**Kick-off: contact-inspection multirotor drone**

Our inspection crews measure steel thickness on tanks, stacks and hulls from ropes and scaffolding. We want a multirotor drone that takes these readings by touching the wall with an ultrasonic probe. We'll build 30 a year for our own crews, who also repair them.

**What it carries**
- Our handheld gauge (76 × 188 × 36 mm, USB) and its probe (9 mm diameter, 20 mm long, Microdot socket at the rear).
- Couplant gel: 0.3 ml a reading, 100 readings a fill.
- Gauge, gel and gel feed together: 0.5 kg.

**What it must do**
- Hold the probe on the steel with 3 to 6 N for 1 to 4 seconds.
- Survive touching the wall at 0.3 m/s.
- Read on walls up to 10 degrees off square to the approach.
- Keep every propeller blade at least 500 mm from the wall during contact.
- Fly 15 minutes on its own batteries. Our chargers, and the unit that feeds a drone from the ground, are for 22.2 V.
- Carry a ground tether that pulls down with 30 N.

**Limits**
- 9 kg ready to fly.
- 1,300 mm wide over the turning propellers, to work between scaffold frames.
- Outdoors in dry weather, with dust and splashed gel. Compasses can't be trusted beside this much steel.

**Safety and repair**
- On the ground, a person must be able to cut the motors' power by hand while the computers stay on.
- A crew must be able to change a damaged rotor arm on site with hand tools.

**Cost**
Aim for 6,000 euros in parts per aircraft, without gauge and probe. At this volume I don't expect to pay for dedicated tooling.

## Design

**What the wall asks for**

Three cases size the aircraft: hovering at the full 9 kg (88 N), a steady push on the wall, and a touch at 0.3 m/s. The steady push must seat the head. Four sponge pads need about 7.5 N (37 kPa on 201 mm²), the probe 5 N and a contact switch 1 N, so I plan for 14 N. A drone pushes by leaning, here by atan(14/88) = 9 degrees.

**1. Four rotors, with the boom between them**

Four 18-inch (458 mm) propellers stand 660 mm apart, 1,118 mm over the tips. The 202 mm between the discs leaves a lane for a boom on the centre line. Six rotors could survive a failed motor. But two more motors, controllers and propellers weigh 0.79 kg, and their arms and mounts bring that to over 1 kg, which uses up the mass margin and costs more.

At 9 kg each rotor lifts 22 N. Ideal power is 163 W a rotor, so about 1,300 W in all at 50% overall efficiency. That takes about 0.56 N m at 4,450 rpm. The chosen 330 KV outrunner gives 0.86 N m steady and 1.1 N m peak. Its stator is 18 mm high: a 15 mm one gives 0.72 N m steady, too little for the tether. At 6,000 rpm it lifts about 40 N, 1.8 times the weight with all four. I size the arms for 45 N.

**2. Two packs, and a plug that breaks only the motor supply**

Fifteen minutes at 1,300 W is 325 Wh. One 22.2 V, 10 Ah pack holds 222 Wh, so two are wired in parallel (444 Wh). They lie on a shelf between the legs, 48 mm behind the rotors' centre, to counter the boom. A keyed arming plug joins the packs to the four controllers. Pulled out, it leaves the computers live. Two converters feed the flight controller separately from the payload.

**3. A boom that stays on the wall while the aircraft leans**

With a boom fixed to the frame, a 9 degree lean would drag the probe down by 1.31 m × sin 9° = 205 mm. So the boom hinges on two brackets at the tail and may rise 15 degrees. It needs no motor: its weight brings it back. Two slats guide it in curved slots, 432 mm from the hinge, whose ends are its stops.

The boom is a 16 × 1 mm tube sliding in a 20 mm guide tube. Its free length is 1,034 mm, and as a cantilever it would buckle at about 210 N, against a largest push of 47 N.

**4. Forty millimetres to stop in**

At 0.3 m/s, 9 kg carries 0.41 J. The 14 N push adds 0.56 J over 40 mm. A spring inside the boom (0.98 N/mm, 8 N preload) stores 1.1 J in that stroke and ends at 47 N. Foam alone, 5 mm deep, would average over 80 N for the speed alone. A key screw stops the boom turning, and a rubber ring catches it on its return.

**5. A head that finds the wall's angle**

A 15 mm ball lets the head tilt 15 degrees. A sprung sleeve presses on its rear face with 11 N at about 12 mm radius, and this 130 N mm sets it straight again. The pads land before the wet probe and hold the head in place. The probe has its own spring: 0.52 N/mm squeezed 8 mm gives 4.2 N, and 5.0 N when the rim touches. So the boom's full force never reaches the probe's face.

Two rangefinders, 232 mm apart on the nose, give distance and heading from the wall itself.

**6. Stock tube, flat sheet and printed joints**

- **Tubes:** sawn. Arms and landing gear are carbon, which weighs about 40% less than aluminium and saves 0.24 kg; with aluminium there, the aircraft could reach 9.2 kg. The boom and its guide are 6061-T6, for their sliding faces and the key's slot. The 20 mm square arm sees about 35 MPa at its wire hole under 45 N.
- **Plates:** 2 mm phenolic laminate, routed. It is light and insulates under the electronics. The motor plates are laser-cut aluminium, for stiffness.
- **Joints and housings:** PA12, powder printed. Angled sockets cost nothing extra and no mould is needed. Threads are brass inserts, and the cross blocks' dowel holes, which set slats and brackets upright, are reamed.
- **Slats, brackets and battery tray:** laser-cut aluminium; the tray is folded.
- **Ball, seat, sleeve and probe holder:** turned, for their sliding faces.

**7. Bought parts and lines**

Motors, controllers, propellers, packs, flight controller, computer, pump, sensors, bushes and fasteners are bought. Supply wires run inside the arms. The probe cable, gel tube and switch wires run inside the boom and leave its tail in a tied loop, held on the centre line by a printed guide. The head's central bores are at least 6.8 mm, so the probe's 5.8 mm plug passes.

**Assembly**

1. Build each arm with its motor and controller.
2. Set posts and leg brackets on the lower plate; drop the cross blocks and nose over the posts.
3. Close with the loaded upper plate.
4. Slide each arm between the plates and fit its two bolts.
5. Hang the power board and plug in the arms; add converters, belly box and gauge.
6. Fit legs, shelf and skids.
7. Pin the guide tube, slide in the boom, and fit key screw, rubber ring, tail cap and head.
8. Fit antennas and packs, test without propellers, then fit those.

**Service**

To change an arm, take out the packs, gauge and belly box, unplug the arm's supply and signal leads, and remove two M3 bolts. The arm then slides out.

**Check against the brief**

- **Mass, 9 kg:** estimated at 8.4 to 8.9 kg with gel and wiring, but without the hinge spring; to be weighed.
- **Payload, 0.5 kg:** met, at 0.47 kg (gauge 306 g, pump 45 g, full jar 64 g, cup and tube about 55 g); the gauge hangs on two releasable ties under the belly.
- **15 minutes:** 325 of 444 Wh at 9 kg by calculation; to be flown.
- **22.2 V supply:** met by the packs. The tether's power lead and step-down unit, which replace them, aren't in the model; they must be chosen for about 2.0 kW and counted in the 9 kg.
- **Width:** met, 1,118 mm of the 1,300.
- **Blades to wall:** met in level flight by calculation, with about 635 mm when the boom is fully pushed in and the wall is 10 degrees off square. If the aircraft also sinks while the pads hold, the boom rises. At its upper stop it reaches 75 mm less (1.47 m × (cos 3° − cos 18°) = 70 mm, and 5 mm because the boom lies 19 mm above its hinge). The blades are then further below the head, where a leaning wall comes about 45 mm nearer. That leaves about 515 mm; to be tested. A boom 120 mm shorter would leave 410 mm, a miss.
- **Touch at 0.3 m/s:** 0.97 J needed, 1.1 J available; to be tested.
- **10 degrees off square:** met by the head's travel: the boom rests 3 degrees above level, which leaves 12 of the 15. On a wall that leans away, the spare 2 cover only about 50 mm of sinking (1.5 m × (sin 5° − sin 3°)). The height control must be shown to stay within that, or the socket's mouth must open wider. The pads' grip at that angle is to be tested.
- **Probe force:** 4.2 to 5.0 N by calculation; friction of the foam wiper and the 4-second hold are to be tested.
- **Gel:** volume met, about 42 ml usable, or 140 readings once the line is primed. The feed suits only a thin couplant: at 0.4 Pa s a dose takes 1.2 of the pump's 2 bar. Whether the crews' gel is that thin is still to be asked.
- **Tether, 30 N:** met by calculation: each motor needs 0.75 N m at 9 kg, and its steady rating is 0.86. A rating of 0.72 would miss a long tethered flight above 8.5 kg. The eye, under the shelf near the centre of gravity, is to be proof-loaded.
- **Motor power cut:** met by the arming plug only with the propellers stopped. It sits under the belly, so the radio must stop the propellers before anyone reaches in. In case the radio fails, each aircraft is to come with a 1.5 m hooked pole, which isn't in the model yet. The plug's own eye is only 4 mm high, too small to hook, so a red nylon loop, 30 mm wide, hangs from it. The pole reaches it from the front, under the nose, and draws the plug down from outside the blades; to be tried with the propellers off.
- **Arm change on site:** met with hand tools.
- **Dust and gel:** to be tested; the computer is coated and the belly box drains. The motors have only bearing shields, so this stays a dry-weather machine.
- **Heading beside steel:** to be tested.
- **Cost:** not costed; the parts must be priced against the 6,000 euros before release. Four rotors and the absence of moulds serve it; 4.1 m of carbon tube works against it.

**Weak spots**

- A failed motor brings the aircraft down. To protect people below, the ground and any scaffold under and around it must be closed off for every flight. The buyer has yet to say whether every site allows that.
- The pads must carry the boom's weight, about 2 N at the head, by friction. Dusty or wet steel may defeat them. A light spring at the hinge must carry most of that weight, but leave enough to bring the boom back down.
- When the rim lands on one edge, a 2.85 mm printed lip keeps the ball in its socket. It needs a load test at 47 N.

The hinge spring isn't in the model that follows, and holds up its release. Its force over the boom's 15 degrees, and its fixings, are to be worked out. It adds weight, so the 9 kg must then be summed again.

design.py (build123d, millimetres) builds the pieces and their assembly, and ends with product, the parts list, where each made piece names the folder of its shop programs. Its other words: bodies: what moves as one, the first standing still; joins: how the copies of a body hold; joints: a tree, each at 0 in the pose drawn; holds_by: the pair that keeps a setting, or hand, or load; stops: copies that meet at the end of a range; followers: pushed along until they touch; springs: their two ends; cables: drawn only; order: each copy with the way it comes from, and how far; show: about six seconds of the product at work; yearly: how many are made in a year; spec: the ratings, loads, sizes and flows of such a product; turn: leaves its place by turning; drives: what moves each axis; tools: tool points with their payload; balances: it walks, flies, swims or balances. Part 1 of 4:

FILE: design.py
"""Contact-inspection quadcopter. The nose points to -y, the aircraft's left is +x."""
import functools
import math

from build123d import *


# ---- Stock and fasteners
PLATE = 2
TUBE_WALL = 1
STRIP = 3  # aluminium of slats and rear brackets
SHELL = 2  # wall of printed boxes
BOND = 0.3  # play on diameter in a printed socket: more than the printer's 0.25
SLIDE = 0.5  # play of what slides or lies loose in a printed piece
LEAD_IN = 0.5
M25_CLEAR, M3_CLEAR, M4_CLEAR = 2.8, 3.4, 4.5
INSERT_LEN, LONG_INSERT = 6, 8
SPACER_D, SLEEVE_D = 5, 6  # threaded posts, plain spacers
PRESS_NUT = (6.3, 1.5, 4.2, 0.9)  # M3: diameter and height of its body, and of its shank
DOWEL_D, DOWEL_L, LONG_DOWEL, DOWEL_DEEP = 3, 10, 16, 9  # ISO 2338
SLIT, LUG_W, LUG = 2, 10, 8  # slit clamps: gap, width over both lugs, size of a lug

# ---- Arms. Along an arm, x runs inward from the motor's axis
ROTOR_XY = 330
SWEEP = 37.5  # of the arms from the cross axis
ARM_Z, ARM, ARM_CORNER = 278, 20, 1.5
ARM_FROM, ARM_TO = 34, 385
ROOT_BOLTS = (295, 375)  # with these two out, an arm slides from between the plates
PILLAR, PLUG_FLANGE = (12, 6.4), 1.2  # of the plug that takes their squeeze
WIRE_HOLE_X, WIRE_HOLE = 215, 12
MOUNT_GAP, MOUNT_R, MOUNT_TO = 23, 38, 99
SIDE_POST, PLATE_HALF = 14, 18.5
MOUNT_POSTS = [(-33, 0), (0, 33), (0, -33), *[(x, s * SIDE_POST) for x in (46, 93) for s in (1, -1)]]
BLOCK_FROM, BLOCK_TO, BLOCK_W = 44, 95, 22.6
BLOCK_POSTS, POST_HOLE = [(58, 0), (82, 0)], 5.1  # these posts pass through the arm and pin the plates to it
ESC_X, ESC_PLATE_L = 157, 94
ESC_POSTS = [(x, s * SIDE_POST) for x in (-42, -16, 16, 42) for s in (1, -1)]
ESC_PIN = (-8, 0)
ESC_SIZE, ESC_SHIFT = (85, 37, 14), 2
ESC_PAD = (78, 20, 4)
TIE_W, TIE_T, TIE_HOLE = 3.6, 1.2, 4.5

# ---- Motors and propellers. Heights stand on the motor's mounting face
MOTOR_LIFT = 5
MOTOR_D, MOTOR_H, MOTOR_PCD = 60, 40.5, 30  # base face: four M3 on a 30 circle
CAN_FROM, CAN_TO, CAN_WALL = 9, 30, 1.5
STATOR_D, STATOR_H, STATOR_Z, STATOR_BORE = 52, 18, 11, 18
TEETH, POLES, TOOTH_W, AIR_GAP = 24, 28, 2, 0.3
SHAFT_D, BEARING_D, BEARING_W, BEARING_Z = 5, 13, 4, (4, 25)  # two 695ZZ
PROP_R, PROP_PITCH = 229, 155  # 18 x 6.1 inch
HUB_D, HUB_H, PROP_SCREWS, PROP_PILOT = 24, 5, 12, 4  # hub face: two M3 12 apart, pilot 4
BLADE = [  # radius, chord, thickness, height of the middle, share of the pitch angle
    (8.5, 14, 3.4, 2.5, 0), (15, 16, 3.4, 2.7, 0.06), (24, 20, 3.6, 4.2, 0.35), (35, 27, 3.6, 7, 0.7), (52, 35, 3.6, 9, 1), (76, 42, 3.4, 9, 1),
    (105, 43, 3, 9, 1), (140, 38, 2.6, 9, 1), (180, 30, 2, 8.5, 1), (212, 20, 1.4, 8.5, 1), (PROP_R, 7, 0.8, 8.5, 1)]
PROP_WASHER_D, PROP_WASHER_T = 20, 2
PARKED = (5, 15, 56, -34)

# ---- Centre frame
NOSE_Y, TAIL_Y, WAIST, SPINE = -222, 296, 78, 46
LOBE_X, LOBE_HALF = 283, 17
DECK_LOW, DECK_TOP = ARM_Z - ARM / 2 - PLATE, ARM_Z + ARM / 2 + PLATE
BLOCK_L, BLOCK_HOLES = 40, [(sx * 33, sy * 12) for sx in (1, -1) for sy in (1, -1)]
BLOCK_SIDE_SCREWS, BLOCK_DOWELS = (-7, 7), (-15, 15)  # the dowels set slats and brackets upright
DOWEL_SLOT = 4  # length of a strip's rear dowel seat: it takes up 0.5 each way of the dowels' distance
EDGE_POSTS = [(sx * 70, sy * y) for y in (22, 106) for sx in (1, -1) for sy in (1, -1)]
MID_HOLE_Y, MID_HOLE, REAR_HOLE_Y, REAR_HOLE = 12, 25, 205, 12
WINDOW = (0, -10, 62, 40)  # x, y, width, length: the lower plate's cable way, behind the power board
KEY_HOLE = 7  # lets a hexagon key and its screw through
LIGHTENING = (0, 152, 44, 44)

# ---- Landing gear and shelf
LEG_Y = (-160, 150)
FOOT_X, SKID_Z, LEAN = 168, 12, 23
LEG_D, LEG_LEN, LEG_BELOW = 16, 272, 4  # LEG_BELOW: how far a leg reaches past the skid's axis
LEG_BOLTS = (86, 258)  # from the leg's lower end
PLUG_L = 14  # fills a leg where a bolt crosses it
SOCKET_D, SOCKET_FLATS, SOCKET_DEEP = 21, 20, 26
BRACKET_W, BRACKET_L, BRACKET_H = 148, 36, 16
FOOT_SIZE, FOOT_GRIP, SKID_GAP, SKID_GRIP = (25, 24, 26), 22, 11, 16
RAIL_D, RAIL_Z, RAIL_END, SIDE_RAIL_X, RAIL_GAP = 12, 87, 122, 110, 9
TEE_LEN, TEE_D, TEE_IN, TEE_SIDE = 38, 16.5, 88, 26
TEE_SCREW_R = 16.3  # a screw from below pins the cross rail's wall, and so sets its two tees in line
SHELF_W, SHELF_L, TRAY_Y = 254, 146, 48
SADDLE_Y, SADDLE_PITCH, SADDLE_L, SADDLE_H = (-58, 58), 22, 10, 16
TRAY_W, TRAY_H, TRAY_T, TRAY_R, TRAY_CORNER = 166, 61, 1.5, 1.5, 3
TRAY_SLOT, TRAY_SLOT_R, TRAY_SLOT_Y, TRAY_SLOT_Z = (15, 33), 4, (-30, 42), 24
TRAY_SCREWS = [(sx * 75, y) for sx in (1, -1) for y in (-24, 58)]
STRAP_Y, STRAP_W, STRAP_T, STRAP_SLOT = (-54, 22), 20, 1.5, 4
MAT = (140, 140, 3)
BATTERY, BATTERY_X = (68, 156, 56), 37
EYE_Y, EYE_SCREWS, EYE_SIZE, EYE_HOLE = -26, 24, (34, 10, 14), 7  # the tether hangs here, near the centre of gravity; the screws' heads lie between the packs
SHELF_Z = RAIL_Z + SADDLE_H / 2
BATTERY_Z = SHELF_Z + PLATE + TRAY_T + MAT[2]

# ---- Belly box and what it holds
BELLY_W, BELLY_FROM, BELLY_TO, BELLY_H = 88, -140, 122, 34
BELLY_Z = DECK_LOW - BELLY_H
BELLY_BOLTS, BELLY_GRIP = [(s * 38, y) for y in (-131, 80) for s in (1, -1)], 4  # the box is only a cover, and comes off downward
DRAINS, DRAIN_D = [(s * 30, y) for y in (-60, -24, 50) for s in (1, -1)], 3
TUNNEL = (5.5, 3)  # takes a gauge tie from side to side over the floor
POWER_BOARD, POWER_Y, POWER_POST, BOARD_T, BOARD_CORNER = (64, 90), -91, 18, 1.6, 3
POWER_HOLES = [(s * x, y) for x, y in ((27, -40), (15, -13), (27, 20)) for s in (1, -1)]  # each socket stands between posts
BATTERY_SOCKETS, BATTERY_SOCKET, BATTERY_PINS = [(-15, -29, 180), (15, -29, 0)], (24, 12, 13), 12  # x, y, turn; size; pitch
PULL_LOOP = (30, 45)  # hangs from the arming plug, open to the front, for a hooked pole
ARMING_AT, ARMING_SOCKET, ARMING_PINS = (0, -9, 90), (22, 17, 13), 11  # narrower and deeper: neither kind of plug enters the other's socket
SOCKET_WALL, PIN_D, PIN_HOLE, PLUG_GRIP = 1.5, 5, 5.2, 9
MOTOR_SOCKET, MOTOR_SOCKET_X, MOTOR_PINS, MOTOR_PIN_Y, MOTOR_PIN_D, MOTOR_PIN_HOLE = (15.5, 8, 16), (8, 24), 7.2, 32, 2.5, 2.7  # XT60PW-M, lying: minus is at the cut corners
MOTOR_TABS, MOTOR_TAB, MOTOR_TAB_SLOT = [(s * 6.75, 6) for s in (1, -1)], (0.4, 1.4), (0.6, 1.7)  # its two anchors, seen from its pins
AUX_PLUGS = [(s * 21, y) for y in (0, 10) for s in (1, -1)]  # flight converters, then 5 V and 12 V
POWER_Z = DECK_LOW - POWER_POST - BOARD_T
CONVERTERS_FROM, CONVERTER, CONVERTER_X, FLIGHT_CONVERTER, FLIGHT_CONVERTER_X = 20, (24, 42, 11), 13, (14, 36, 9), 33.5
ROUTER, ROUTER_Y = (56, 54, 18), 91
TETHER_LEAD, TETHER_EXIT, TETHER_TIES, TRAY_TIE = 5, (111, 255), (58, -10, 44), (-67, 31)  # the tether's data lead is tied to both cross rails and the tray
GAUGE, GAUGE_R, GAUGE_Y, GAUGE_TIES = (76, 188, 36), 6, 59, (-13, 108)
GRIP = (2, 174, 20)

# ---- Nose and tail sensors
HOUSING, HOUSING_Z = (152, 48, 46), 247
GROOVE_X, GROOVE_W, GROOVE_DEEP = -14, 9, 5
TONGUE, TONGUE_BOLTS = (110, 24), [(s * 44, -208) for s in (1, -1)]
LID_SCREWS = [(x, sy * 17) for x in (-69, 36, 69) for sy in (1, -1)]
CAMERA, CAMERA_AT, CAMERA_SCREWS, LENS_Z, LENS_D = (30, 24, 36), (11, -3), 20, 21, 12
MODEM, MODEM_X = (36, 30, 12), -42
POD_X, POD_Z, POD_D, POD_FROM, POD_TO, POD_SCREWS, POD_FLANGE, POD_GRIP = 116, 270, 27, 11, -43, 34, 6, 3
RANGER_D, RANGER_L, RANGER_SCREW = 22, 28, 14
ALTIMETER, ALTIMETER_Y, ALTIMETER_SCREWS = (24, 18, 39), 285, 14

# ---- On the upper plate
MASTS = [(-60, 162), (-60, 53), (60, 87)]
MAST_D, MAST_LEN, MAST_GRIP, MAST_BORE, MAST_ROOT, MAST_CHAMFER = 4, 160, 12, 4.1, 2.5, 1
MAST_BASE = (28, 4, 10, 22)  # flange diameter and height, stem diameter, whole height
MAST_SCREWS = [(0, s * 10.5) for s in (1, -1)]  # fore and aft: the compass is bonded with its outlet in line with them
DISC_D, DISC_H, DISC_NECK, DISC_GRIP = 61, 12, 9, 8
BOOT_D, BOOT_L, BOOT_SUNK = 7, 7, 3
WRAP_Z, WRAP_L, WRAP_LEAD, ANTENNA_LEAD = 356, 36, 4, 2.5
PILOT, PILOT_Y, PILOT_TRAY = (42, 64, 18), 62, (68, 64)
PILOT_FEET, TRAY_FEET = ([(sx * x, sy * y) for sx in (1, -1) for sy in (1, -1)] for x, y in ((15, 25), (27, 20)))  # the dampers' lips clear the rear arms' ends
DAMPER_D, DAMPER_H, DAMPER_NECK, DAMPER_LIP, DAMPER_WALL = 13, 8, 7, (10, 1.5), 1.2
COMPUTER, COMPUTER_X, COMPUTER_LIFT = (85, 56), 2, 10  # its sockets face left, where nothing stands
STACK_X, STACK_Y, STACK_HOLES = -8, -58, [(sx * 24.5, sy * 29) for sx in (1, -1) for sy in (1, -1)]  # Raspberry Pi pattern, 49 x 58, M2.5
USB_PORTS, NETWORK_PORT = [(y, z) for y in (-18, 0) for z in (5.5, 14)], (18, 8.5)  # y, z on the computer
USB_SHELL, USB_GRIP, NETWORK_SHELL, NETWORK_GRIP, RELIEF_L = (12, 4.5, 12), (16, 8, 19), (11.7, 8, 14), (14, 11, 19), 9  # USB-A and RJ45
CARD, CARD_LIFT = (56, 65), 20
CARD_PLUGS = {"supply": (-13, 27), "computer": (8, 27), "switch": (-22.5, 8), "pump": (-10, -27)}
CARD_Z = DECK_TOP + COMPUTER_LIFT + BOARD_T + CARD_LIFT
RECEIVER, RECEIVER_AT, WHIP_TOP = (22, 40, 12), (-55, -38), 54
TANK_Y, TANK_D, TANK_H, LID_D, LID_T, BARB_X, BARB_H, BARB_D, GEL_TUBE = -186, 56, 22, 66, 3, -15, 6, 3, 4
CUP_FLOOR, CUP_H, CUP_WALL, CUP_SCREWS = 7, 24, 2.5, [(s * 14, -4) for s in (1, -1)]
PUMP_Y, PUMP_Z, PUMP_X, PUMP_D, PUMP_W, PUMP_PORTS, PUMP_TOP = -122, 16, 18, 28, 14, 9, 30
PUMP_FOOT, PUMP_SCREWS = 6, [(3, s * 11.5) for s in (1, -1)]

# ---- Boom. Along it z runs forward from the hinge, and y is up
HINGE_Y, HINGE_Z, BOOM_OVER = 256, 420, 19
BOOM_REST, BOOM_LIFT, BOOM_STROKE = 3, 15, 40
REAR_W, REAR_FOOT, REAR_TIP_R, REAR_SHOULDER, REAR_TAPER = 45, 264, 11, 400, 27
REAR_HOLES, REAR_HOLE_D, REAR_SLOT_Z, REAR_TIE_Z = (406, 396), 6, 364, 333
LINE_GUIDE, LINE_BAR, LINE_FOOT = (46, 74), (10, 6), (9, 8)  # holds the boom's lines inboard of the right bracket and behind it
LINES = {"gel": 2.75, "probe": -0.5, "switch": -3.25}  # where each lies across the bundle
SLAT_W, SLAT_TOP, SLOT_R, SLOT_W = 50, 569, 432, 9  # the slot leaves its roller 1 each way
SLAT_FOOT = 8  # below its dowels: it stands clear of the lower plate, so that the dowels alone place it
PIN_BUSH = (5, 7, 5, 11, 0.04, 0.08)  # bore, outside, length, flange, oversize, play: two are pressed into the brackets, two roll in the slats
BOOM_BUSH = (16, 18, 12, 24, 0, 0.2)  # bonded in, then reamed in line for the drawn tube
BUSH_FLANGE, BUSH_SEAT, BAR_H = 1, (18.1, 12), 12
BAR_END = SPINE - BUSH_FLANGE - SLIDE
GUIDE_D, GUIDE_TO, FITTING_D = 20, 474, 25
ROCKER_L, SLEEVE_L, CROSSBAR_L, COLLAR_L, COLLAR_TO = 24, 53, 14, 28, -30
GLUE_PORT = (8, 2.5, 2)  # on collar and crosspiece: boss diameter, hole, height
KEY_Z, KEY_D, KEY_L, KEY_POINT, KEY_SLOT, KEY_SHANK_HOLE = -38, 2.5, 12, 4, 2.7, 4.1
RING_D, RING_BORE, RING_L = 13.6, 8.5, 16  # the boom spring's two seats
BOOM_D, BOOM_FROM, BOOM_LEN = 16, -168, 1612
CAP_FROM, CAP_TO, CAP_D, CAP_HOLE, CAP_SCREW_Z, CAP_RIDGE = -171, -146, 26, 9, -163, (5, 15.5)
BUFFER_D, BUFFER_BORE, BUFFER_T = 24, 15.5, 8  # the rubber ring that catches the returning boom, drawn free: it is stretched over the boom
OVERRUN = 4  # what the key slot leaves for the buffer's squeeze
GUIDE_FROM = CAP_TO + BUFFER_T + BUSH_FLANGE
END_SCREW_R, END_HOLE = 14.3, 3.1  # the screws of tail cap and head socket pin them to the boom's wall
BOOM_SPRING = dict(wire=1.4, outer=13, active_coils=22, free_length=108, fitted_length=100)
SPRING_FROM = KEY_Z + RING_L / 2
SPRING_TO = SPRING_FROM + BOOM_SPRING["fitted_length"]

# ---- Head, with z forward from the swivel's centre
SWIVEL_AT = 1508  # keeps the blades 500 from the wall, even at the boom's upper stop
SWIVEL_TILT, SWIVEL_TURN = 15, 10
BALL_D, BALL_FLAT, NECK_D, NECK_TO, NECK_KEY_Z, BORE_EDGE = 15, 6, 9, 19, 14.5, 0.3
LEAD_BORE, PROBE_SOCKET, PROBE_PLUG = 6.8, (4.8, 5), (5.8, 12)  # Microdot, 10-32: its plug passes every bore of the head
STOP_PIN, STOP_PIN_FROM = (2, 5), 4  # two dowels in the ball end its turn, so that the lines can't wind up
HEAD_D, HEAD_FROM, CUFF_D, CUFF_L, CUFF_SCREW_Z = 24, -92, 26, 28, -87
STEM_D, LAND_D, SWIVEL_SEAT = 18.5, 22, -24  # the socket's two steps, on which the sleeve slides; the spring stands on the shoulder between them
NOSE_D = 21  # the sphere that ends the stem: its lip holds the ball in when the rim lands on one edge
CENTRING_D, CENTRING_L, CENTRING_LAND, CENTRING_STROKE = 25, 31.5, 10, 3.5  # the sleeve
WIRE_SLOT_Z, WIRE_SLOT = -52, (14, 6)
SEAT_FROM, SEAT_TO, SEAT_CONE, SEAT_SCREW = -44, -3.5, 30, -40
SWIVEL_SPRING = dict(wire=1.3, outer=21.5, active_coils=3, free_length=25, fitted_length=-SWIVEL_SEAT - CENTRING_LAND)
GUARD_D, GUARD_HUB, GUARD_CUP, RIM_Z, RIM_T, RIM_W, RIM_DEEP = 106, 22, NOSE_D + 1.5, 62, 3, 3, 4.5
RIB_FROM, RIB_T, RIB_BLEND, SPOKE_W, WINDOW_R = 2, 4, 6, 6, (10, 17)
PAD_D, PAD_H, PAD_SUNK, PAD_R = 8, 8, 5, 46  # four sponge pads land first: they press with 4 N and carry the boom's 2 N before the wet probe touches
HOLDER_D, HOLDER_FROM, PROBE_KEY_Z, PROBE_STROKE, KEYWAY_DEEP = 12, 33, 35.5, 5, 1.8
LIP_D, LIP_L, LIP_SUNK, GEL_RING = 20, 8, 0.5, (17.6, 0.5)  # the lip stays behind the probe's face, and its groove leads the gel round it
PROBE_D, PROBE_L, PROBE_BORE, PROUD = 9, 20, 9.1, 1.5  # probe and switch stand proud of the rim
PROBE_SPRING = dict(wire=0.7, outer=10, active_coils=5, free_length=20, fitted_length=12)
WIPER_Z, WIPER_GROOVE, WIPER_D, WIPER_BORE, WIPER_T = 43, 18, 19.2, 10.6, 3  # foam, drawn free: groove and holder squeeze it 30%
SWITCH_Y, SWITCH_D, SWITCH_L, SWITCH_BOSS, PLUNGER_D = -16, 5, 20, (11, 12), 3
SWITCH_SUNK, SWITCH_STROKE = 2, 3  # its body lies behind the rim's plane: set by its thread and nut
NOZZLE_D, NOZZLE_WALL, NOZZLE_L, NOZZLE_HOLE, NOZZLE_X, NOZZLE_AIM, NOZZLE_SUNK = 3, 0.5, 20, 3.1, 6.9, 30, 1.2
FACE_Z = RIM_Z + PROUD
HOLDER_TO = FACE_Z - LIP_SUNK
HUB_TO = HOLDER_TO - LIP_L - PROBE_STROKE - 1
PROBE_FROM = FACE_Z - PROBE_L
PROBE_SEAT = HOLDER_FROM - PROBE_SPRING["fitted_length"]

UP = (Align.CENTER, Align.CENTER, Align.MIN)
DOWN = (Align.CENTER, Align.CENTER, Align.MAX)
SIDES = (1, -1)


def facing(point, way):
    """A place whose z axis points that way."""
    return Plane(point, z_dir=way).location


def upright(x, y, z):
    """For a strip that stands in a plane of constant x, with its own y up."""
    return Plane((x, y, z), x_dir=(0, 1, 0), z_dir=(1, 0, 0)).location


def sin(angle):
    return math.sin(math.radians(angle))


def cos(angle):
    return math.cos(math.radians(angle))


def tan(angle):
    return math.tan(math.radians(angle))


def spot(place, x=0, y=0, z=0):
    return (place * Pos(x, y, z)).position


# ---- Places. The rotors count front right, front left, rear left, rear right
CORNERS = [(-1, -1), (1, -1), (1, 1), (-1, 1)]
ARMS = [Pos(sx * ROTOR_XY, sy * ROTOR_XY, ARM_Z) * Rot(0, 0, math.degrees(math.atan2(-sy * sin(SWEEP), -sx * cos(SWEEP)))) for sx, sy in CORNERS]
MOTOR_Z = MOUNT_GAP / 2 + PLATE + MOTOR_LIFT
MOTORS = [arm * Pos(0, 0, MOTOR_Z) for arm in ARMS]
BELLS = [Pos(motor.position) * Rot(0, 0, angle) for motor, angle in zip(MOTORS, PARKED)]
MOTOR_HOLES = [(MOTOR_PCD / 2 * cos(a), MOTOR_PCD / 2 * sin(a)) for a in range(45, 360, 90)]
ROOT_HOLES = [tuple(spot(arm, x))[:2] for arm in ARMS for x in ROOT_BOLTS]
SLAT_Y = LEG_Y[0]
LEG_HOLES = [(x, y + dy) for y in LEG_Y for x, dy in BLOCK_HOLES]
TAIL_HOLES = [(x, HINGE_Y + dy) for x, dy in BLOCK_HOLES]
FRAME_POSTS = LEG_HOLES + TAIL_HOLES + EDGE_POSTS + TONGUE_BOLTS
FEET = [Pos(sx * FOOT_X, LEG_Y[sy > 0], 0) * Rot(0, 0, 0 if sx > 0 else 180) for sx, sy in CORNERS]
LEG = Pos(0, 0, SKID_Z) * Rot(0, -LEAN, 0) * Pos(0, 0, -LEG_BELOW)  # a leg's lower end, seen from its foot
SHELF = Pos(0, TRAY_Y, SHELF_Z)
SADDLES = [(s * SIDE_RAIL_X, y) for s in SIDES for y in SADDLE_Y]
STRAP_X = BATTERY_X + BATTERY[0] / 2
POWER = Pos(0, POWER_Y, POWER_Z)
NOSE = Pos(0, NOSE_Y - HOUSING[1] / 2, HOUSING_Z)
PODS = [Pos(s * POD_X, NOSE.position.Y, POD_Z) * Rot(0, 0 if s > 0 else 180, 0) for s in SIDES]
TANK = Pos(0, TANK_Y, DECK_TOP)
PUMP = Pos(0, PUMP_Y, DECK_TOP)
BOOM = Pos(0, HINGE_Y, HINGE_Z) * Rot(90 - BOOM_REST, 0, 0) * Pos(0, BOOM_OVER, 0)
HEAD = BOOM * Pos(0, 0, SWIVEL_AT)
OUTLET = Pos(NOZZLE_X, 0, HOLDER_TO - GEL_RING[1]) * Rot(0, -NOZZLE_AIM, 0)
NOZZLE = OUTLET * Pos(0, 0, -NOZZLE_SUNK - NOZZLE_L)
TETHER_PLUG = Pos(95, -82, 128) * Rot(-25, 0, 0)
CUP_LUG = Pos(0, -TANK_D / 2 - CUP_WALL - LUG / 2, CUP_H - LUG / 2)
SADDLE_LUG = Pos(0, 0, -SADDLE_H - LUG / 2)
TEE_SCREW = Pos(0, 0, -TEE_SCREW_R) * Rot(180, 0, 0)
TIED = (-SHELF_L / 2 - TETHER_LEAD, TRAY_TIE[0] - 1.3)  # front and rear of what the tray's tie holds
EYE_HOLES = [(0, EYE_Y + s * EYE_SCREWS / 2) for s in SIDES]
ESC_TOP = ARM / 2 + PLATE + ESC_PAD[2] + ESC_SIZE[2]
SKID_LEN, SIDE_RAIL_LEN = LEG_Y[1] - LEG_Y[0] - 2 * SKID_GAP, LEG_Y[1] - LEG_Y[0] - 2 * RAIL_GAP
BLOCK_ENDS, DOWEL_ENDS = ([facing((s * SPINE, y, 0), (s, 0, 0)) for s in SIDES for y in ys] for ys in (BLOCK_SIDE_SCREWS, BLOCK_DOWELS))
BAR_DOWEL = facing((0, -BOOM_OVER - BAR_H / 2, 0), (0, -1, 0))
LINE_FOOT_PLACE = Pos(-SPINE, HINGE_Y, REAR_HOLES[0])
BAR_ENDS = [facing((s * BAR_END, -BOOM_OVER, 0), (s, 0, 0)) for s in SIDES]
POD_SEATS = [facing((s * HOUSING[0] / 2, 0, POD_Z - HOUSING_Z + dz * POD_SCREWS / 2), (s, 0, 0)) for s in SIDES for dz in SIDES]
RANGER_SEAT = facing((POD_D / 2 + 0.5, POD_TO + RANGER_SCREW, 0), (1, 0, 0))
SADDLE_SCREWS = [(x + s * SADDLE_PITCH / 2, y) for x, y in SADDLES for s in SIDES]
ALTIMETER_HOLES = [(s * ALTIMETER_SCREWS / 2, ALTIMETER_Y) for s in SIDES]
CAMERA_HOLES = [(CAMERA_AT[0] + s * CAMERA_SCREWS / 2, CAMERA_AT[1]) for s in SIDES]
DAMPERS = [(x, PILOT_Y + y) for x, y in TRAY_FEET]
MAST_HOLES = [(x + dx, y + dy) for x, y in MASTS for dx, dy in MAST_SCREWS]
BOOT = facing((0, BOOT_SUNK - BOOT_L - DISC_D / 2, DISC_NECK + 4), (0, -1, 0))
CARD_PLACE = Pos(STACK_X, STACK_Y, CARD_Z) * Rot(0, 0, -90)
STACK = [tuple(spot(CARD_PLACE, x, y))[:2] for x, y in STACK_HOLES]
PORTS = [upright(COMPUTER[0] / 2 + 1, y, z) for y, z in (*USB_PORTS, NETWORK_PORT)]
CUP_HOLES = [(x, TANK_Y + y) for x, y in CUP_SCREWS]
PUMP_HOLES = [(x, PUMP_Y + y) for x, y in PUMP_SCREWS]
PUMP_HOSE_ENDS = [(PUMP_X + PUMP_W / 2, s * PUMP_PORTS) for s in SIDES]
GRIP_SEATS = [Rot(0, 0, a) * upright(GAUGE[0] / 2 - GRIP[0], 0, -GAUGE[2] / 2) for a in (0, 180)]
BOARD_POSTS = [(x, POWER_Y + y) for x, y in POWER_HOLES]
BOARD_SOCKETS = [Pos(x, y) * Rot(0, 0, turn) for x, y, turn in (*BATTERY_SOCKETS, ARMING_AT)]
MOTOR_SOCKETS = [Pos(sx * MOTOR_SOCKET_X[sy > 0], MOTOR_PIN_Y) for sx, sy in CORNERS]
MOTOR_MOUTH = Pos(0, POWER_BOARD[1] / 2 - MOTOR_PIN_Y, -MOTOR_SOCKET[1] / 2) * Rot(90, 0, 0)  # seen from a socket's pins; its z points into the socket
COLLAR_KEY = facing((RING_BORE / 2 + 0.5 + KEY_L, 0, KEY_Z), (1, 0, 0))
NECK_KEY = facing((0, LEAD_BORE / 2 + 0.2 + KEY_L, NECK_KEY_Z), (0, 1, 0))
PROBE_KEY = facing((0, HOLDER_D / 2 - KEYWAY_DEEP + 0.3 + KEY_L, PROBE_KEY_Z), (0, 1, 0))
CAP_SCREW, CUFF_SCREW = (facing((0, END_SCREW_R, z), (0, 1, 0)) for z in (CAP_SCREW_Z, CUFF_SCREW_Z))
BOOM_HOLES = [z - BOOM_FROM for z in (CAP_SCREW_Z, SWIVEL_AT + CUFF_SCREW_Z)]  # from the boom's tail
GLUE_HOLE = SPRING_TO + RING_L / 2 - BOOM_FROM
STOP_PINS = [facing((s * STOP_PIN_FROM, 0, 0), (s, 0, 0)) for s in SIDES]
PADS = [(PAD_R * cos(a), PAD_R * sin(a)) for a in range(45, 360, 90)]
PROBE_SCREW = facing((-PROBE_D / 2 - 5, 0, HOLDER_TO - LIP_L / 2), (-1, 0, 0))
SEAT_HEAD = facing((0, 0.5 - HEAD_D / 2, SEAT_SCREW), (0, -1, 0))
BALL_RIM, BALL_NECK = (math.sqrt(BALL_D ** 2 / 4 - BALL_FLAT ** 2), -BALL_FLAT), (NECK_D / 2, math.sqrt(BALL_D ** 2 - NECK_D ** 2) / 2)
SEAT_APEX = -BALL_D / 2 / sin(SEAT_CONE) - SLIDE  # of the cone that backs the ball
SEAT_LIP = [((SEAT_TO - SEAT_APEX) * tan(SEAT_CONE), SEAT_TO), (LEAD_BORE / 2, SEAT_APEX + LEAD_BORE / 2 / tan(SEAT_CONE))]


# ======== Features that several pieces share
def through(places, d):
    """Holes right through the part that is being built, along each place's z."""
    with Locations(*places):
        Cylinder(d / 2, 400, mode=Mode.SUBTRACT)


def blind(places, d, depth, lead=0):
    """Flat holes that go in against each place's z, with a lead-in at the mouth."""
    with Locations(*places):
        Cylinder(d / 2, depth, align=DOWN, mode=Mode.SUBTRACT)
        if lead:
            Cone(d / 2, d / 2 + lead, lead, align=DOWN, mode=Mode.SUBTRACT)


def boss(places, d, height):
    """Round bosses that end at each place."""
    with Locations(*places):
        Cylinder(d / 2, height, align=DOWN)


def on(points, z):
    return [Pos(x, y, z) for x, y in points]


def under(points, z):
    return [Pos(x, y, z) * Rot(180, 0, 0) for x, y in points]


def pair(apart):
    return [(s * apart / 2, 0) for s in SIDES]


def rounded_box(size, r, z=0):
    with BuildSketch(Plane.XY.offset(z)) as outline:
        RectangleRounded(size[0], size[1], r)
    extrude(outline.sketch, amount=size[2])


def turned(points):
    """Revolves a profile of (radius, z) about z."""
    with BuildSketch(Plane.XZ) as profile:
        Polygon(*points, align=None)
    revolve(profile.sketch, axis=Axis.Z)


def clamp_lugs(place):
    with Locations(place):
        Box(LUG_W, LUG + 2, LUG)
    through([place * Rot(0, 90, 0)], M3_CLEAR)


def dowel_seats(y):
    """In an upright strip: a round hole places it, and a slot in line with that hole stops its turn."""
    front, rear = BLOCK_DOWELS
    through([(front, y)], DOWEL_D)
    with BuildSketch() as slot:
        with Locations((rear, y)):
            SlotOverall(DOWEL_SLOT, DOWEL_D)
    extrude(slot.sketch, amount=STRIP, mode=Mode.SUBTRACT)


def tube(d, length, wall=TUBE_WALL):
    with BuildPart() as part:
        Cylinder(d / 2, length, align=UP)
        Cylinder(d / 2 - wall, length, align=UP, mode=Mode.SUBTRACT)
    return part.part


# ======== Centre frame
def plate_outline():
    """Both centre plates: a spine with a lobe for each arm."""
    lobe = [tuple(spot(ARMS[1], LOBE_X, s * LOBE_HALF))[:2] for s in SIDES]
    half = [(66, NOSE_Y), (72, -182), *lobe, (WAIST, -100), (WAIST, 100), *[(x, -y) for x, y in lobe[::-1]], (WAIST, 180), (SPINE - 0.5, 214), (SPINE - 0.5, 280), (22, TAIL_Y)]
    with BuildSketch() as outline:
        Polygon(*half, *[(-x, y) for x, y in half[::-1]], align=None)
        fillet(outline.vertices(), 6)
        with Locations(LIGHTENING[:2]):
            RectangleRounded(*LIGHTENING[2:], 8, mode=Mode.SUBTRACT)
        with Locations(*FRAME_POSTS):
            Circle(M3_CLEAR / 2, mode=Mode.SUBTRACT)
        with Locations((0, REAR_HOLE_Y)):
            Circle(REAR_HOLE / 2, mode=Mode.SUBTRACT)
    return outline.sketch


def make_lower_plate():
    with BuildPart() as plate:
        extrude(plate_outline(), amount=PLATE)
        with BuildSketch():
            with Locations(WINDOW[:2]):
                RectangleRounded(*WINDOW[2:], 6)
        extrude(amount=PLATE, mode=Mode.SUBTRACT)
        through(ALTIMETER_HOLES + BOARD_POSTS, M3_CLEAR)
        through(ROOT_HOLES + BELLY_BOLTS, PRESS_NUT[2])
        through(CUP_HOLES, KEY_HOLE)
    return plate.part


def make_upper_plate():
    with BuildPart() as plate:
        extrude(plate_outline(), amount=PLATE)
        with BuildSketch():
            with Locations(*[(s * (SPINE + STRIP / 2), SLAT_Y) for s in SIDES]):
                SlotCenterToCenter(SLAT_W, STRIP + 1, rotation=90)  # the slats pass here
        extrude(amount=PLATE, mode=Mode.SUBTRACT)
        through([(0, MID_HOLE_Y)], MID_HOLE)
        through(ROOT_HOLES + CUP_HOLES, M3_CLEAR)
        through(MAST_HOLES + PUMP_HOLES, PRESS_NUT[2])
        through(DAMPERS, DAMPER_NECK)
        through(STACK, M25_CLEAR)
    return plate.part


def make_cross_block():
    """Drops over four posts between the plates, and carries the slats or the rear brackets."""
    with BuildPart() as block:
        Box(2 * SPINE, BLOCK_L, ARM)
        chamfer(block.edges().filter_by(Axis.Z), 1)
        with BuildSketch(Plane.XZ):
            RectangleRounded(50, ARM - 6, 4)  # cable way
        extrude(amount=BLOCK_L, both=True, mode=Mode.SUBTRACT)
        blind(under(BLOCK_HOLES, -ARM / 2), SPACER_D + BOND, ARM, LEAD_IN)
        blind(BLOCK_ENDS, 5, 9)
        blind(DOWEL_ENDS, DOWEL_D, DOWEL_DEEP)
    return block.part


# ======== Arms
def make_arm():
    with BuildPart() as arm:
        with BuildSketch(Plane.YZ.offset(ARM_FROM)):
            RectangleRounded(ARM, ARM, ARM_CORNER)
            RectangleRounded(ARM - 2 * TUBE_WALL, ARM - 2 * TUBE_WALL, ARM_CORNER - TUBE_WALL, mode=Mode.SUBTRACT)
        extrude(amount=ARM_TO - ARM_FROM)
        through([(x, 0) for x in ROOT_BOLTS], M3_CLEAR)
        through(BLOCK_POSTS + [(ESC_X + ESC_PIN[0], 0)], POST_HOLE)
        blind([(WIRE_HOLE_X, 0, ARM / 2)], WIRE_HOLE, ARM / 2)
    return arm.part


def make_arm_plug():
    """Two flanges and a pillar for each root bolt; the wires pass on both sides."""
    side, bolts = ARM - 2 * TUBE_WALL - BOND, [(x, 0) for x in ROOT_BOLTS]
    length = ROOT_BOLTS[1] - ROOT_BOLTS[0] + PILLAR[0]
    with BuildPart() as plug:
        with Locations((sum(ROOT_BOLTS) / 2, 0)):
            Box(length, side, side)
            chamfer(plug.edges(), LEAD_IN)
            Box(length, side, side - 2 * PLUG_FLANGE, mode=Mode.SUBTRACT)
        with BuildSketch():
            with Locations(*bolts):
                SlotOverall(PILLAR[0] - 2 * LEAD_IN, PILLAR[1])
        extrude(amount=side / 2, both=True)
        through(bolts, M3_CLEAR + 0.2)
    return plug.part


def make_motor_block():
    with BuildPart() as block:
        with BuildSketch(Plane.YZ.offset(BLOCK_FROM)):
            RectangleRounded(BLOCK_W, MOUNT_GAP, 1)
            RectangleRounded(ARM + BOND, ARM + BOND, ARM_CORNER - 0.5, mode=Mode.SUBTRACT)
        extrude(amount=BLOCK_TO - BLOCK_FROM)
        for end in block.faces().filter_by(Axis.X):
            chamfer(end.inner_wires()[0].edges(), 0.3)
        through(BLOCK_POSTS, SPACER_D + 0.3)
    return block.part


def make_motor_plate():
    with BuildPart() as plate:
        with BuildSketch() as outline:
            Circle(MOUNT_R)
            Polygon(*[(MOUNT_R * cos(a), MOUNT_R * sin(a)) for a in (70, -70)], (60, -PLATE_HALF), (MOUNT_TO, -PLATE_HALF), (MOUNT_TO, PLATE_HALF), (60, PLATE_HALF), align=None)
            fillet([v for v in outline.vertices() if v.X > MOUNT_TO - 1], 4)
            fillet([v for v in outline.vertices() if MOUNT_R < v.X < MOUNT_TO - 10], 40)
        extrude(amount=PLATE)
        through(MOUNT_POSTS + BLOCK_POSTS + MOTOR_HOLES, M3_CLEAR)
        through([(0, 0)], 12)  # air for the motor
    return plate.part


def make_controller_plate():
    with BuildPart() as plate:
        rounded_box((ESC_PLATE_L, 2 * PLATE_HALF, PLATE), 4)
        through(ESC_POSTS + [ESC_PIN], M3_CLEAR)
    return plate.part


def make_controller_pad():
    with BuildPart() as pad:
        rounded_box(ESC_PAD, 3)
        through([ESC_PIN], 8)
    return pad.part


def make_speed_controller():
    length, width, height = ESC_SIZE
    with BuildPart() as case:
        rounded_box(ESC_SIZE, 4)
        chamfer(case.edges().group_by(Axis.Z)[-1], 1)
        with Locations((0, 0, height)):
            with GridLocations(0, 4, 1, 7):
                Box(length - 14, 2, 2, align=DOWN, mode=Mode.SUBTRACT)  # cooling ribs
    return case.part


def tie_round(bundle, top):
    """A cable tie drawn round an outline, its head on the +y side."""
    with BuildPart() as loop:
        with BuildSketch():
            add(bundle)
            offset(amount=TIE_T)
            add(bundle, mode=Mode.SUBTRACT)
        extrude(amount=TIE_W / 2, both=True)
        with Locations((0, top + 2.3, 0)):
            Box(6.4, 4, 6.2)
    return loop.part


def tie(width, height, corner=0):
    """Round a box whose -x corners may be round."""
    with BuildSketch() as bundle:
        Rectangle(width, height)
        if corner:
            fillet(bundle.vertices().group_by(Axis.X)[0], corner)
    return tie_round(bundle.sketch, height / 2)


def make_rail_tie():
    """Round a cross rail, and the tether's lead on its +x side."""
    with BuildSketch() as bundle:
        Circle(RAIL_D / 2)
        with Locations(((RAIL_D + TETHER_LEAD) / 2, 0)):
            Circle(TETHER_LEAD / 2)
        lean = (RAIL_D - TETHER_LEAD) / (RAIL_D + TETHER_LEAD)
        rims = [(x + r * lean, r * math.sqrt(1 - lean ** 2)) for x, r in ((0, RAIL_D / 2), ((RAIL_D + TETHER_LEAD) / 2, TETHER_LEAD / 2))]
        Polygon(*[(x, -y) for x, y in rims], *rims[::-1], align=None)
    return tie_round(bundle.sketch, RAIL_D / 2)


def make_controller_tie():
    return tie(ESC_SIZE[1], ESC_TOP + ARM / 2 + PLATE)


# ======== Motor, bought as one unit
def make_motor_base():
    tube_r, seat_r = STATOR_BORE / 2, BEARING_D / 2
    lower, upper = BEARING_Z[0] + BEARING_W, BEARING_Z[1]
    with BuildPart() as base:
        turned([(seat_r, 0), (21, 0), (27, 3.5), (27, CAN_FROM - 0.6), (25.5, CAN_FROM - 0.6), (25.5, 6), (tube_r + 2, 6), (tube_r + 2, STATOR_Z), (tube_r, STATOR_Z),
                (tube_r, upper + BEARING_W),
                (seat_r, upper + BEARING_W), (seat_r, upper), (seat_r - 1, upper), (seat_r - 1, lower), (seat_r, lower)])
        with BuildSketch():
            for a in (90, 180, 270):
                SlotArc(Edge.make_circle(19.5, start_angle=a - 16, end_angle=a + 16), 7)  # air inlets
        extrude(amount=6, mode=Mode.SUBTRACT)
        through(MOTOR_HOLES, 3)
    return base.part


def make_motor_stator():
    with BuildPart() as stator:
        with BuildSketch(Plane.XY.offset(STATOR_Z)):
            Circle(STATOR_D / 2)
            Circle(STATOR_D / 2 - 1.2, mode=Mode.SUBTRACT)
            with PolarLocations(STATOR_D / 2, TEETH, 180 / TEETH):
                Rectangle(4, 1.6, mode=Mode.SUBTRACT)
            with PolarLocations(19.5, TEETH):
                Rectangle(12, TOOTH_W)
            Circle(15)
            Circle(STATOR_BORE / 2, mode=Mode.SUBTRACT)
        extrude(amount=STATOR_H)
    return stator.part


def make_motor_windings():
    with BuildPart() as coil:
        with BuildSketch(Plane.YZ.offset(15.5)):
            with Locations((0, STATOR_Z + STATOR_H / 2)):
                RectangleRounded(TOOTH_W + 1.9, STATOR_H + 3.4, 1.6)
                Rectangle(TOOTH_W, STATOR_H, mode=Mode.SUBTRACT)
        extrude(amount=9)
    with BuildPart() as windings:
        with PolarLocations(0, TEETH):
            add(coil.part)
    return windings.part


def make_motor_bearing():
    with BuildPart() as bearing:
        Cylinder(BEARING_D / 2, BEARING_W, align=UP)
        through([(0, 0)], SHAFT_D + 0.04)
        with BuildSketch(Plane.XY, Plane.XY.offset(BEARING_W - 0.3)):
            Circle(BEARING_D / 2 - 1)
            Circle(SHAFT_D / 2 + 1, mode=Mode.SUBTRACT)
        extrude(amount=0.3, mode=Mode.SUBTRACT)  # shields
    return bearing.part


def make_motor_bell():
    r, shoulder = MOTOR_D / 2, BEARING_Z[1] + BEARING_W + 0.05
    with BuildPart() as bell:
        turned([(0, 1), (SHAFT_D / 2, 1), (SHAFT_D / 2, shoulder), (3.4, shoulder), (3.4, CAN_TO + 2), (10, CAN_TO + 2), (10, CAN_TO + 6), (14, CAN_TO + 6), (r - 4, CAN_TO + 2), (r - 3, CAN_TO), (r, CAN_TO),
                (r - 0.5, CAN_TO + 2.5),
                (r - 5, CAN_TO + 6), (14, MOTOR_H - 1.5), (HUB_D / 2, MOTOR_H), (PROP_PILOT / 2, MOTOR_H), (PROP_PILOT / 2, MOTOR_H + HUB_H + PROP_WASHER_T),
                (0, MOTOR_H + HUB_H + PROP_WASHER_T)])
        with BuildSketch(Plane.XY.offset(CAN_TO + 1)) as windows:
            Circle(r - 3.5)
            Circle(14.5, mode=Mode.SUBTRACT)
            with PolarLocations(r / 2, 6):
                Rectangle(r, 6, mode=Mode.SUBTRACT)
            fillet(windows.vertices(), 2)
        extrude(amount=MOTOR_H, mode=Mode.SUBTRACT)
        blind(on(pair(PROP_SCREWS), MOTOR_H), 3, 7)
    return bell.part


def make_motor_ring():
    with BuildPart() as ring:
        with Locations((0, 0, CAN_FROM)):
            add(tube(MOTOR_D, CAN_TO - CAN_FROM, CAN_WALL))
    return ring.part


def make_motor_magnets():
    with BuildPart() as magnets:
        with BuildSketch(Plane.XY.offset(STATOR_Z)):
            Circle(MOTOR_D / 2 - CAN_WALL)
            Circle(STATOR_D / 2 + AIR_GAP, mode=Mode.SUBTRACT)
            with PolarLocations(STATOR_D / 2, POLES):
                Rectangle(8, 1.2, mode=Mode.SUBTRACT)
        extrude(amount=STATOR_H)
    return magnets.part


def make_motor_collar():
    with BuildPart() as collar:
        turned([(SHAFT_D / 2, 1), (4.5, 1), (4.5, 3.4), (3.4, 3.4), (3.4, BEARING_Z[0] - 0.05), (SHAFT_D / 2, BEARING_Z[0] - 0.05)])
    return collar.part


def blade_section(r, chord, thick, z, share):
    """A cambered aerofoil across x whose nose points to +y."""
    pitch = share * math.degrees(math.atan(PROP_PITCH / (2 * math.pi * r)))
    plane = Plane((r, 0, z), x_dir=(0, cos(pitch), sin(pitch)), z_dir=(1, 0, 0))
    half, camber = chord / 2, 0.04 * share * chord
    sides = [[(half, -camber / 2), (half, way * 0.6 * thick), (0, way * 0.6 * thick + camber), (-half, way * 0.25 * thick - camber / 2), (-half, -camber / 2)] for way in SIDES]
    return Wire([Edge.make_bezier(*[plane.from_local_coords(p) for p in side]) for side in (sides[0], sides[1][::-1])])


@functools.cache
def make_propeller_ccw():
    blade = Solid.make_loft([blade_section(*row) for row in BLADE])
    with BuildPart() as propeller:
        Cylinder(HUB_D / 2, HUB_H, align=UP)
        with PolarLocations(0, 2):
            add(blade)
        through([(0, 0)], PROP_PILOT + 0.05)
        through(pair(PROP_SCREWS), 3.2)
    return propeller.part


def make_propeller_cw():
    with BuildPart() as propeller:
        add(mirror(make_propeller_ccw(), Plane.XZ, mode=Mode.PRIVATE))
    return propeller.part


def make_propeller_washer():
    with BuildPart() as washer:
        Cylinder(PROP_WASHER_D / 2, PROP_WASHER_T, align=UP)
        through([(0, 0)], PROP_PILOT + 0.4)
        through(pair(PROP_SCREWS), M3_CLEAR)
    return washer.part


# ======== Landing gear and shelf
def leg_socket(leg, bolt_at):
    """The bore for a leg, and the spot-faced hole of its cross bolt."""
    blind([leg * Pos(0, 0, LEG_LEN)], LEG_D + BOND, LEG_LEN)
    through([leg * facing((0, 0, bolt_at), (0, 1, 0))], M3_CLEAR)
    blind([leg * facing((0, s * (SOCKET_FLATS / 2 + 2), bolt_at), (0, s, 0)) for s in SIDES], 7.5, 2)


def make_leg_bracket():
    legs = [Rot(0, 0, a) * Pos(FOOT_X, 0, -DECK_LOW) * LEG for a in (0, 180)]
    with BuildPart() as bracket:
        with BuildSketch():
            RectangleRounded(BRACKET_W, SOCKET_D + 2, 6)
            with GridLocations(2 * BLOCK_HOLES[0][0], 0, 2, 1):
                SlotOverall(BRACKET_L, 12, rotation=90)
        extrude(amount=-BRACKET_H)
        with BuildSketch():
            RectangleRounded(52, SOCKET_D - 4, 4)  # lightening pocket
        extrude(amount=3 - BRACKET_H, mode=Mode.SUBTRACT)
        boss([leg * Pos(0, 0, LEG_LEN + 2) for leg in legs], SOCKET_D, SOCKET_DEEP + 2)
        for leg in legs:
            leg_socket(leg, LEG_BOLTS[1])
            blind([leg * Pos(0, 0, LEG_LEN - SOCKET_DEEP) * Rot(180, 0, 0)], LEG_D + BOND, 1, LEAD_IN)
        through(BLOCK_HOLES, M3_CLEAR)
    return bracket.part


def make_leg():
    with BuildPart() as leg:
        add(tube(LEG_D, LEG_LEN))
        through([facing((0, 0, z), (0, 1, 0)) for z in LEG_BOLTS], M3_CLEAR)
    return leg.part


def make_leg_plug():
    with BuildPart() as plug:
        Cylinder((LEG_D - BOND) / 2 - TUBE_WALL, PLUG_L)
        chamfer(plug.edges().filter_by(GeomType.CIRCLE), LEAD_IN)
        through([facing((0, 0, 0), (0, 1, 0))], M3_CLEAR + 0.6)
    return plug.part


def make_skid():
    return tube(LEG_D, SKID_LEN)


def make_cross_rail():
    with BuildPart() as rail:
        add(tube(RAIL_D, 2 * RAIL_END))
        blind([facing((RAIL_D / 2, 0, RAIL_END + s * SIDE_RAIL_X), (1, 0, 0)) for s in SIDES], END_HOLE, RAIL_D / 2)
    return rail.part


def make_side_rail():
    return tube(RAIL_D, SIDE_RAIL_LEN)


def make_foot_a():
    """Front left and rear right."""
    mouth = facing((0, SKID_GAP + SKID_GRIP, SKID_Z), (0, 1, 0))
    with BuildPart() as foot:
        Box(*FOOT_SIZE, align=UP)
        chamfer(foot.edges().filter_by(Axis.Y).group_by(Axis.Z)[-1].sort_by(Axis.X)[-1], 5)
        fillet(foot.edges(), 2)
        boss([mouth], SOCKET_D + 1, SKID_GRIP + 2)
        boss([LEG * Pos(0, 0, FOOT_GRIP)], SOCKET_D, FOOT_GRIP - 6)
        blind([mouth], LEG_D + BOND, SKID_GRIP, LEAD_IN)
        blind([LEG * Pos(0, 0, FOOT_GRIP + 10)], LEG_D + BOND, FOOT_GRIP + 10)
        blind([LEG * Pos(0, 0, FOOT_GRIP)], LEG_D + BOND, 1, LEAD_IN)
    return foot.part


def make_foot_b():
    with BuildPart() as foot:
        add(mirror(make_foot_a(), Plane.XZ, mode=Mode.PRIVATE))
    return foot.part


def make_rail_tee_a():
    """Front left and rear right. The origin is where the two rails' axes cross."""
    leg = Pos(FOOT_X - SIDE_RAIL_X, 0, -RAIL_Z) * LEG
    top, bottom = leg * Pos(0, 0, LEG_BOLTS[0] + TEE_LEN / 2), leg * Pos(0, 0, LEG_BOLTS[0] - TEE_LEN / 2) * Rot(180, 0, 0)
    cross, side = facing((TEE_IN - SIDE_RAIL_X, 0, 0), (-1, 0, 0)), facing((0, TEE_SIDE, 0), (0, 1, 0))
    with BuildPart() as tee:
        with Locations(Rot(0, 90, 0)):
            Cylinder(11.5, 18)
        chamfer(tee.edges().filter_by(GeomType.CIRCLE), 1.5)
        boss([top], SOCKET_D, TEE_LEN)
        boss([cross], TEE_D, FOOT_X - TEE_IN - (RAIL_Z - SKID_Z) * tan(LEAN))
        boss([side], TEE_D, TEE_SIDE)
        boss([TEE_SCREW], 9, 8)
        leg_socket(leg, LEG_BOLTS[0])
        blind([top, bottom], LEG_D + BOND, 1, LEAD_IN)
        blind([cross], RAIL_D + BOND, RAIL_END - TEE_IN, LEAD_IN)
        blind([side], RAIL_D + BOND, TEE_SIDE - RAIL_GAP, LEAD_IN)
        blind([TEE_SCREW], 4, TEE_SCREW_R)
    return tee.part


def make_rail_tee_b():
    with BuildPart() as tee:
        add(mirror(make_rail_tee_a(), Plane.XZ, mode=Mode.PRIVATE))
    return tee.part

def make_saddle():
    """A slit collar that holds the shelf on a side rail. The origin is on the shelf's underside."""
    mouths = [facing((0, s * SADDLE_L / 2, -SADDLE_H / 2), (0, s, 0)) for s in SIDES]
    with BuildPart() as saddle:
        Box(SADDLE_PITCH + 9, SADDLE_L, SADDLE_H, align=DOWN)
        chamfer(saddle.edges().filter_by(Axis.Y).group_by(Axis.Z)[0], 6.5)
        clamp_lugs(SADDLE_LUG)
        blind(mouths, RAIL_D + BOND, SADDLE_L, 0.3)
        with Locations((0, 0, -SADDLE_H / 2)):
            Box(SLIT, SADDLE_L, SADDLE_H, align=DOWN, mode=Mode.SUBTRACT)
        blind(on(pair(SADDLE_PITCH), 0), 4, 8)
    return saddle.part


def strap_slots():
    with BuildSketch() as slots:
        with Locations(*[(s * (STRAP_X + 1), y) for s in SIDES for y in STRAP_Y]):
            SlotCenterToCenter(STRAP_W, STRAP_SLOT, rotation=90)
    return slots.sketch


def make_shelf():
    with BuildPart() as shelf:
        rounded_box((SHELF_W, SHELF_L, PLATE), 6)
        extrude(strap_slots(), amount=PLATE, mode=Mode.SUBTRACT)
        through(TRAY_SCREWS + SADDLE_SCREWS + EYE_HOLES, M3_CLEAR)
    return shelf.part


def make_battery_tray():
    with BuildPart() as tray:
        with BuildSketch(Plane.XZ) as section:
            with BuildSketch(Plane.XY, mode=Mode.PRIVATE) as inside:
                with Locations((0, TRAY_T)):
                    Rectangle(TRAY_W - 2 * TRAY_T, TRAY_H, align=(Align.CENTER, Align.MIN))
                fillet(inside.vertices().group_by(Axis.Y)[0], TRAY_R)
            Rectangle(TRAY_W, TRAY_H, align=(Align.CENTER, Align.MIN))
            fillet(section.vertices().group_by(Axis.Y)[0], TRAY_R + TRAY_T)
            add(inside.sketch, mode=Mode.SUBTRACT)
        extrude(amount=SHELF_L / 2, both=True)
        fillet(tray.edges().filter_by(Axis.X).group_by(Axis.Z)[-1], TRAY_CORNER)
        with BuildSketch(Plane.YZ):
            with Locations(*[(y, TRAY_SLOT_Z) for y in TRAY_SLOT_Y]):
                RectangleRounded(*TRAY_SLOT, TRAY_SLOT_R)
        extrude(amount=TRAY_W, both=True, mode=Mode.SUBTRACT)
        extrude(strap_slots(), amount=TRAY_T, mode=Mode.SUBTRACT)
        through(TRAY_SCREWS + EYE_HOLES, M3_CLEAR)
        blind([facing((TRAY_W / 2, *TRAY_TIE), (1, 0, 0))], TIE_HOLE, TRAY_T)
    return tray.part


def make_battery_mat():
    with BuildPart() as mat:
        rounded_box(MAT, 5)
        through(EYE_HOLES, KEY_HOLE)
    return mat.part


def make_tether_eye():
    """The origin is on the shelf's underside."""
    length, width, height = EYE_SIZE
    with BuildPart() as eye:
        with BuildSketch(Plane.XZ):
            Rectangle(length, INSERT_LEN + 2, align=(Align.CENTER, Align.MAX))
            with Locations((0, -height / 2)):
                Circle(height / 2)
            with Locations((0, -EYE_HOLE / 2 - 3)):
                Circle(EYE_HOLE / 2, mode=Mode.SUBTRACT)
        extrude(amount=width / 2, both=True)
        fillet(eye.edges().filter_by(GeomType.CIRCLE).filter_by(lambda edge: abs(edge.radius - EYE_HOLE / 2) < 0.01), 1.2)
        through(pair(EYE_SCREWS), 4)
    return eye.part


def make_battery():
    with BuildPart() as pack:
        Box(*BATTERY, align=UP)
        fillet(pack.edges(), 4)
    return pack.part


def make_battery_strap():
    height = BATTERY_Z + BATTERY[2] - SHELF_Z
    with BuildPart() as strap:
        with BuildSketch(Plane.XZ):
            with Locations((0, height / 2)):
                RectangleRounded(2 * (STRAP_X + STRAP_T), height + 2 * STRAP_T, 1 + STRAP_T)
                RectangleRounded(2 * STRAP_X, height, 1, mode=Mode.SUBTRACT)
        extrude(amount=STRAP_W / 2, both=True)
        with Locations((BATTERY_X, 0, height + STRAP_T)):
            Box(BATTERY[0] - 10, STRAP_W, STRAP_T, align=UP)  # the hook-and-loop overlap
    return strap.part


# ======== Belly
def make_belly_box():
    length, ties = BELLY_TO - BELLY_FROM, [(0, y) for y in GAUGE_TIES]
    with BuildPart() as box:
        with BuildSketch():
            with Locations((0, BELLY_FROM + length / 2)):
                RectangleRounded(BELLY_W, length, 5)
        extrude(amount=BELLY_H)
        offset(amount=-SHELL, openings=box.faces().sort_by(Axis.Z)[-1])
        boss(on(BELLY_BOLTS, BELLY_H), 10, BELLY_H)
        through(BELLY_BOLTS, M3_CLEAR)
        blind(under(BELLY_BOLTS, 0), KEY_HOLE, BELLY_H - BELLY_GRIP)
        with Locations(*on(ties, SHELL)):
            Box(BELLY_W, TUNNEL[0] + 2 * SHELL, TUNNEL[1] + SHELL, align=UP)
            Box(BELLY_W, *TUNNEL, align=UP, mode=Mode.SUBTRACT)
        with BuildSketch():
            for (x, y, turn), size in zip((*BATTERY_SOCKETS, ARMING_AT), (BATTERY_SOCKET, BATTERY_SOCKET, ARMING_SOCKET)):
                with Locations((x, POWER_Y + y)):
                    RectangleRounded(size[0] + 1, size[1] + 1, 1.5, rotation=turn)
            with Locations(*[(s * BELLY_W / 2, y) for s in SIDES for y in GAUGE_TIES]):
                Rectangle(BELLY_W - GAUGE[0], TUNNEL[0])
            with Locations(*DRAINS):
                Circle(DRAIN_D / 2)
        extrude(amount=SHELL, mode=Mode.SUBTRACT)
        with BuildSketch(Plane.YZ.offset(BELLY_W / 2)):
            with Locations((36, 15)):
                with GridLocations(8, 0, 8, 1):
                    SlotOverall(16, 3, rotation=90)  # vents for the converters
            with Locations((TETHER_EXIT[0], BELLY_H)):
                SlotCenterToCenter(2 * (DECK_LOW - TETHER_EXIT[1]), TETHER_LEAD + 2, rotation=90)  # open at the top, so that the lead stays behind
        extrude(amount=-SHELL, mode=Mode.SUBTRACT)
    return box.part


def make_power_board():
    with BuildPart() as board:
        rounded_box((*POWER_BOARD, BOARD_T), BOARD_CORNER)
        through(POWER_HOLES, 3.2)
        through([place * Pos(x, y) for place, pitch in zip(BOARD_SOCKETS, (BATTERY_PINS, BATTERY_PINS, ARMING_PINS)) for x, y in pair(pitch)], PIN_HOLE)
        through([place * Pos(x, y) for place in MOTOR_SOCKETS for x, y in pair(MOTOR_PINS)], MOTOR_PIN_HOLE)
        with BuildSketch():
            with Locations(*[place * Pos(x, y) for place in MOTOR_SOCKETS for x, y in MOTOR_TABS]):
                SlotOverall(MOTOR_TAB_SLOT[1], MOTOR_TAB_SLOT[0], rotation=90)
        extrude(amount=BOARD_T, mode=Mode.SUBTRACT)
    return board.part


def keyed_outline(width, height):
    """The plugs' section: two corners are cut, so that they go in one way only."""
    with BuildSketch() as outline:
        Rectangle(width, height)
        chamfer(outline.vertices().group_by(Axis.X)[-1], height / 4)
    return outline.sketch


def socket_case(size):
    """Its mouth is at the origin, and z points into it."""
    with BuildPart() as case:
        rounded_box(size, 1)
        extrude(keyed_outline(size[0] - 2 * SOCKET_WALL, size[1] - 2 * SOCKET_WALL), amount=PLUG_GRIP, mode=Mode.SUBTRACT)
    return case.part


def plug_case(size):
    with BuildPart() as case:
        rounded_box((*size[:2], PLUG_GRIP), 2, -PLUG_GRIP)
        extrude(keyed_outline(size[0] - 2 * SOCKET_WALL, size[1] - 2 * SOCKET_WALL + 0.06), amount=PLUG_GRIP)  # a little tight
    return case.part


def board_socket(size, mouth, pitch, pin_d):
    """Hangs under the board; the origin is between its two pins."""
    with BuildPart() as socket:
        with Locations(mouth):
            add(socket_case(size))
        boss(on(pair(pitch), BOARD_T + 2), pin_d, BOARD_T + 2)
    return socket.part


def make_power_socket():
    return board_socket(BATTERY_SOCKET, Pos(0, 0, -BATTERY_SOCKET[2]), BATTERY_PINS, PIN_D)


def make_arming_socket():
    return board_socket(ARMING_SOCKET, Pos(0, 0, -ARMING_SOCKET[2]), ARMING_PINS, PIN_D)


def make_motor_socket():
    with BuildPart() as socket:
        add(board_socket(MOTOR_SOCKET, MOTOR_MOUTH, MOTOR_PINS, MOTOR_PIN_D))
        with Locations(*on(MOTOR_TABS, BOARD_T + 1)):
            Box(*MOTOR_TAB, BOARD_T + 2, align=DOWN)
    return socket.part


def make_battery_plug():
    return plug_case(BATTERY_SOCKET)


def make_motor_plug():
    return plug_case(MOTOR_SOCKET)


def make_arming_plug():
    with BuildPart() as plug:
        add(plug_case(ARMING_SOCKET))
        with BuildSketch(Plane.XZ):
            with Locations((0, -PLUG_GRIP)):
                Circle(9)
                Circle(4, mode=Mode.SUBTRACT)  # the pull loop hangs from this bridge
        extrude(amount=2.5, both=True)
    return plug.part


def make_pull_loop():
    """A cable tie through the arming plug's bridge."""
    with BuildSketch() as bundle:
        RectangleRounded(*PULL_LOOP, 10)
    return tie_round(bundle.sketch, PULL_LOOP[1] / 2)


def make_tether_plug():
    with BuildPart() as plug:
        turned([(0, 0), (4, 0), (6, -10), (7.5, -10), (7.5, -24), (8.5, -24), (8.5, -34), (6.5, -34), (6.5, -28), (0, -28)])
    return plug.part


def make_tether_tie():
    """Through the tray's wall, and round the lead at its front edge."""
    return tie(TETHER_LEAD, TIED[1] - TIED[0])


def module(size, r=2):
    """The case of a small bought module."""
    with BuildPart() as case:
        rounded_box(size, r)
        chamfer(case.edges().group_by(Axis.Z)[-1], 0.8)
    return case.part
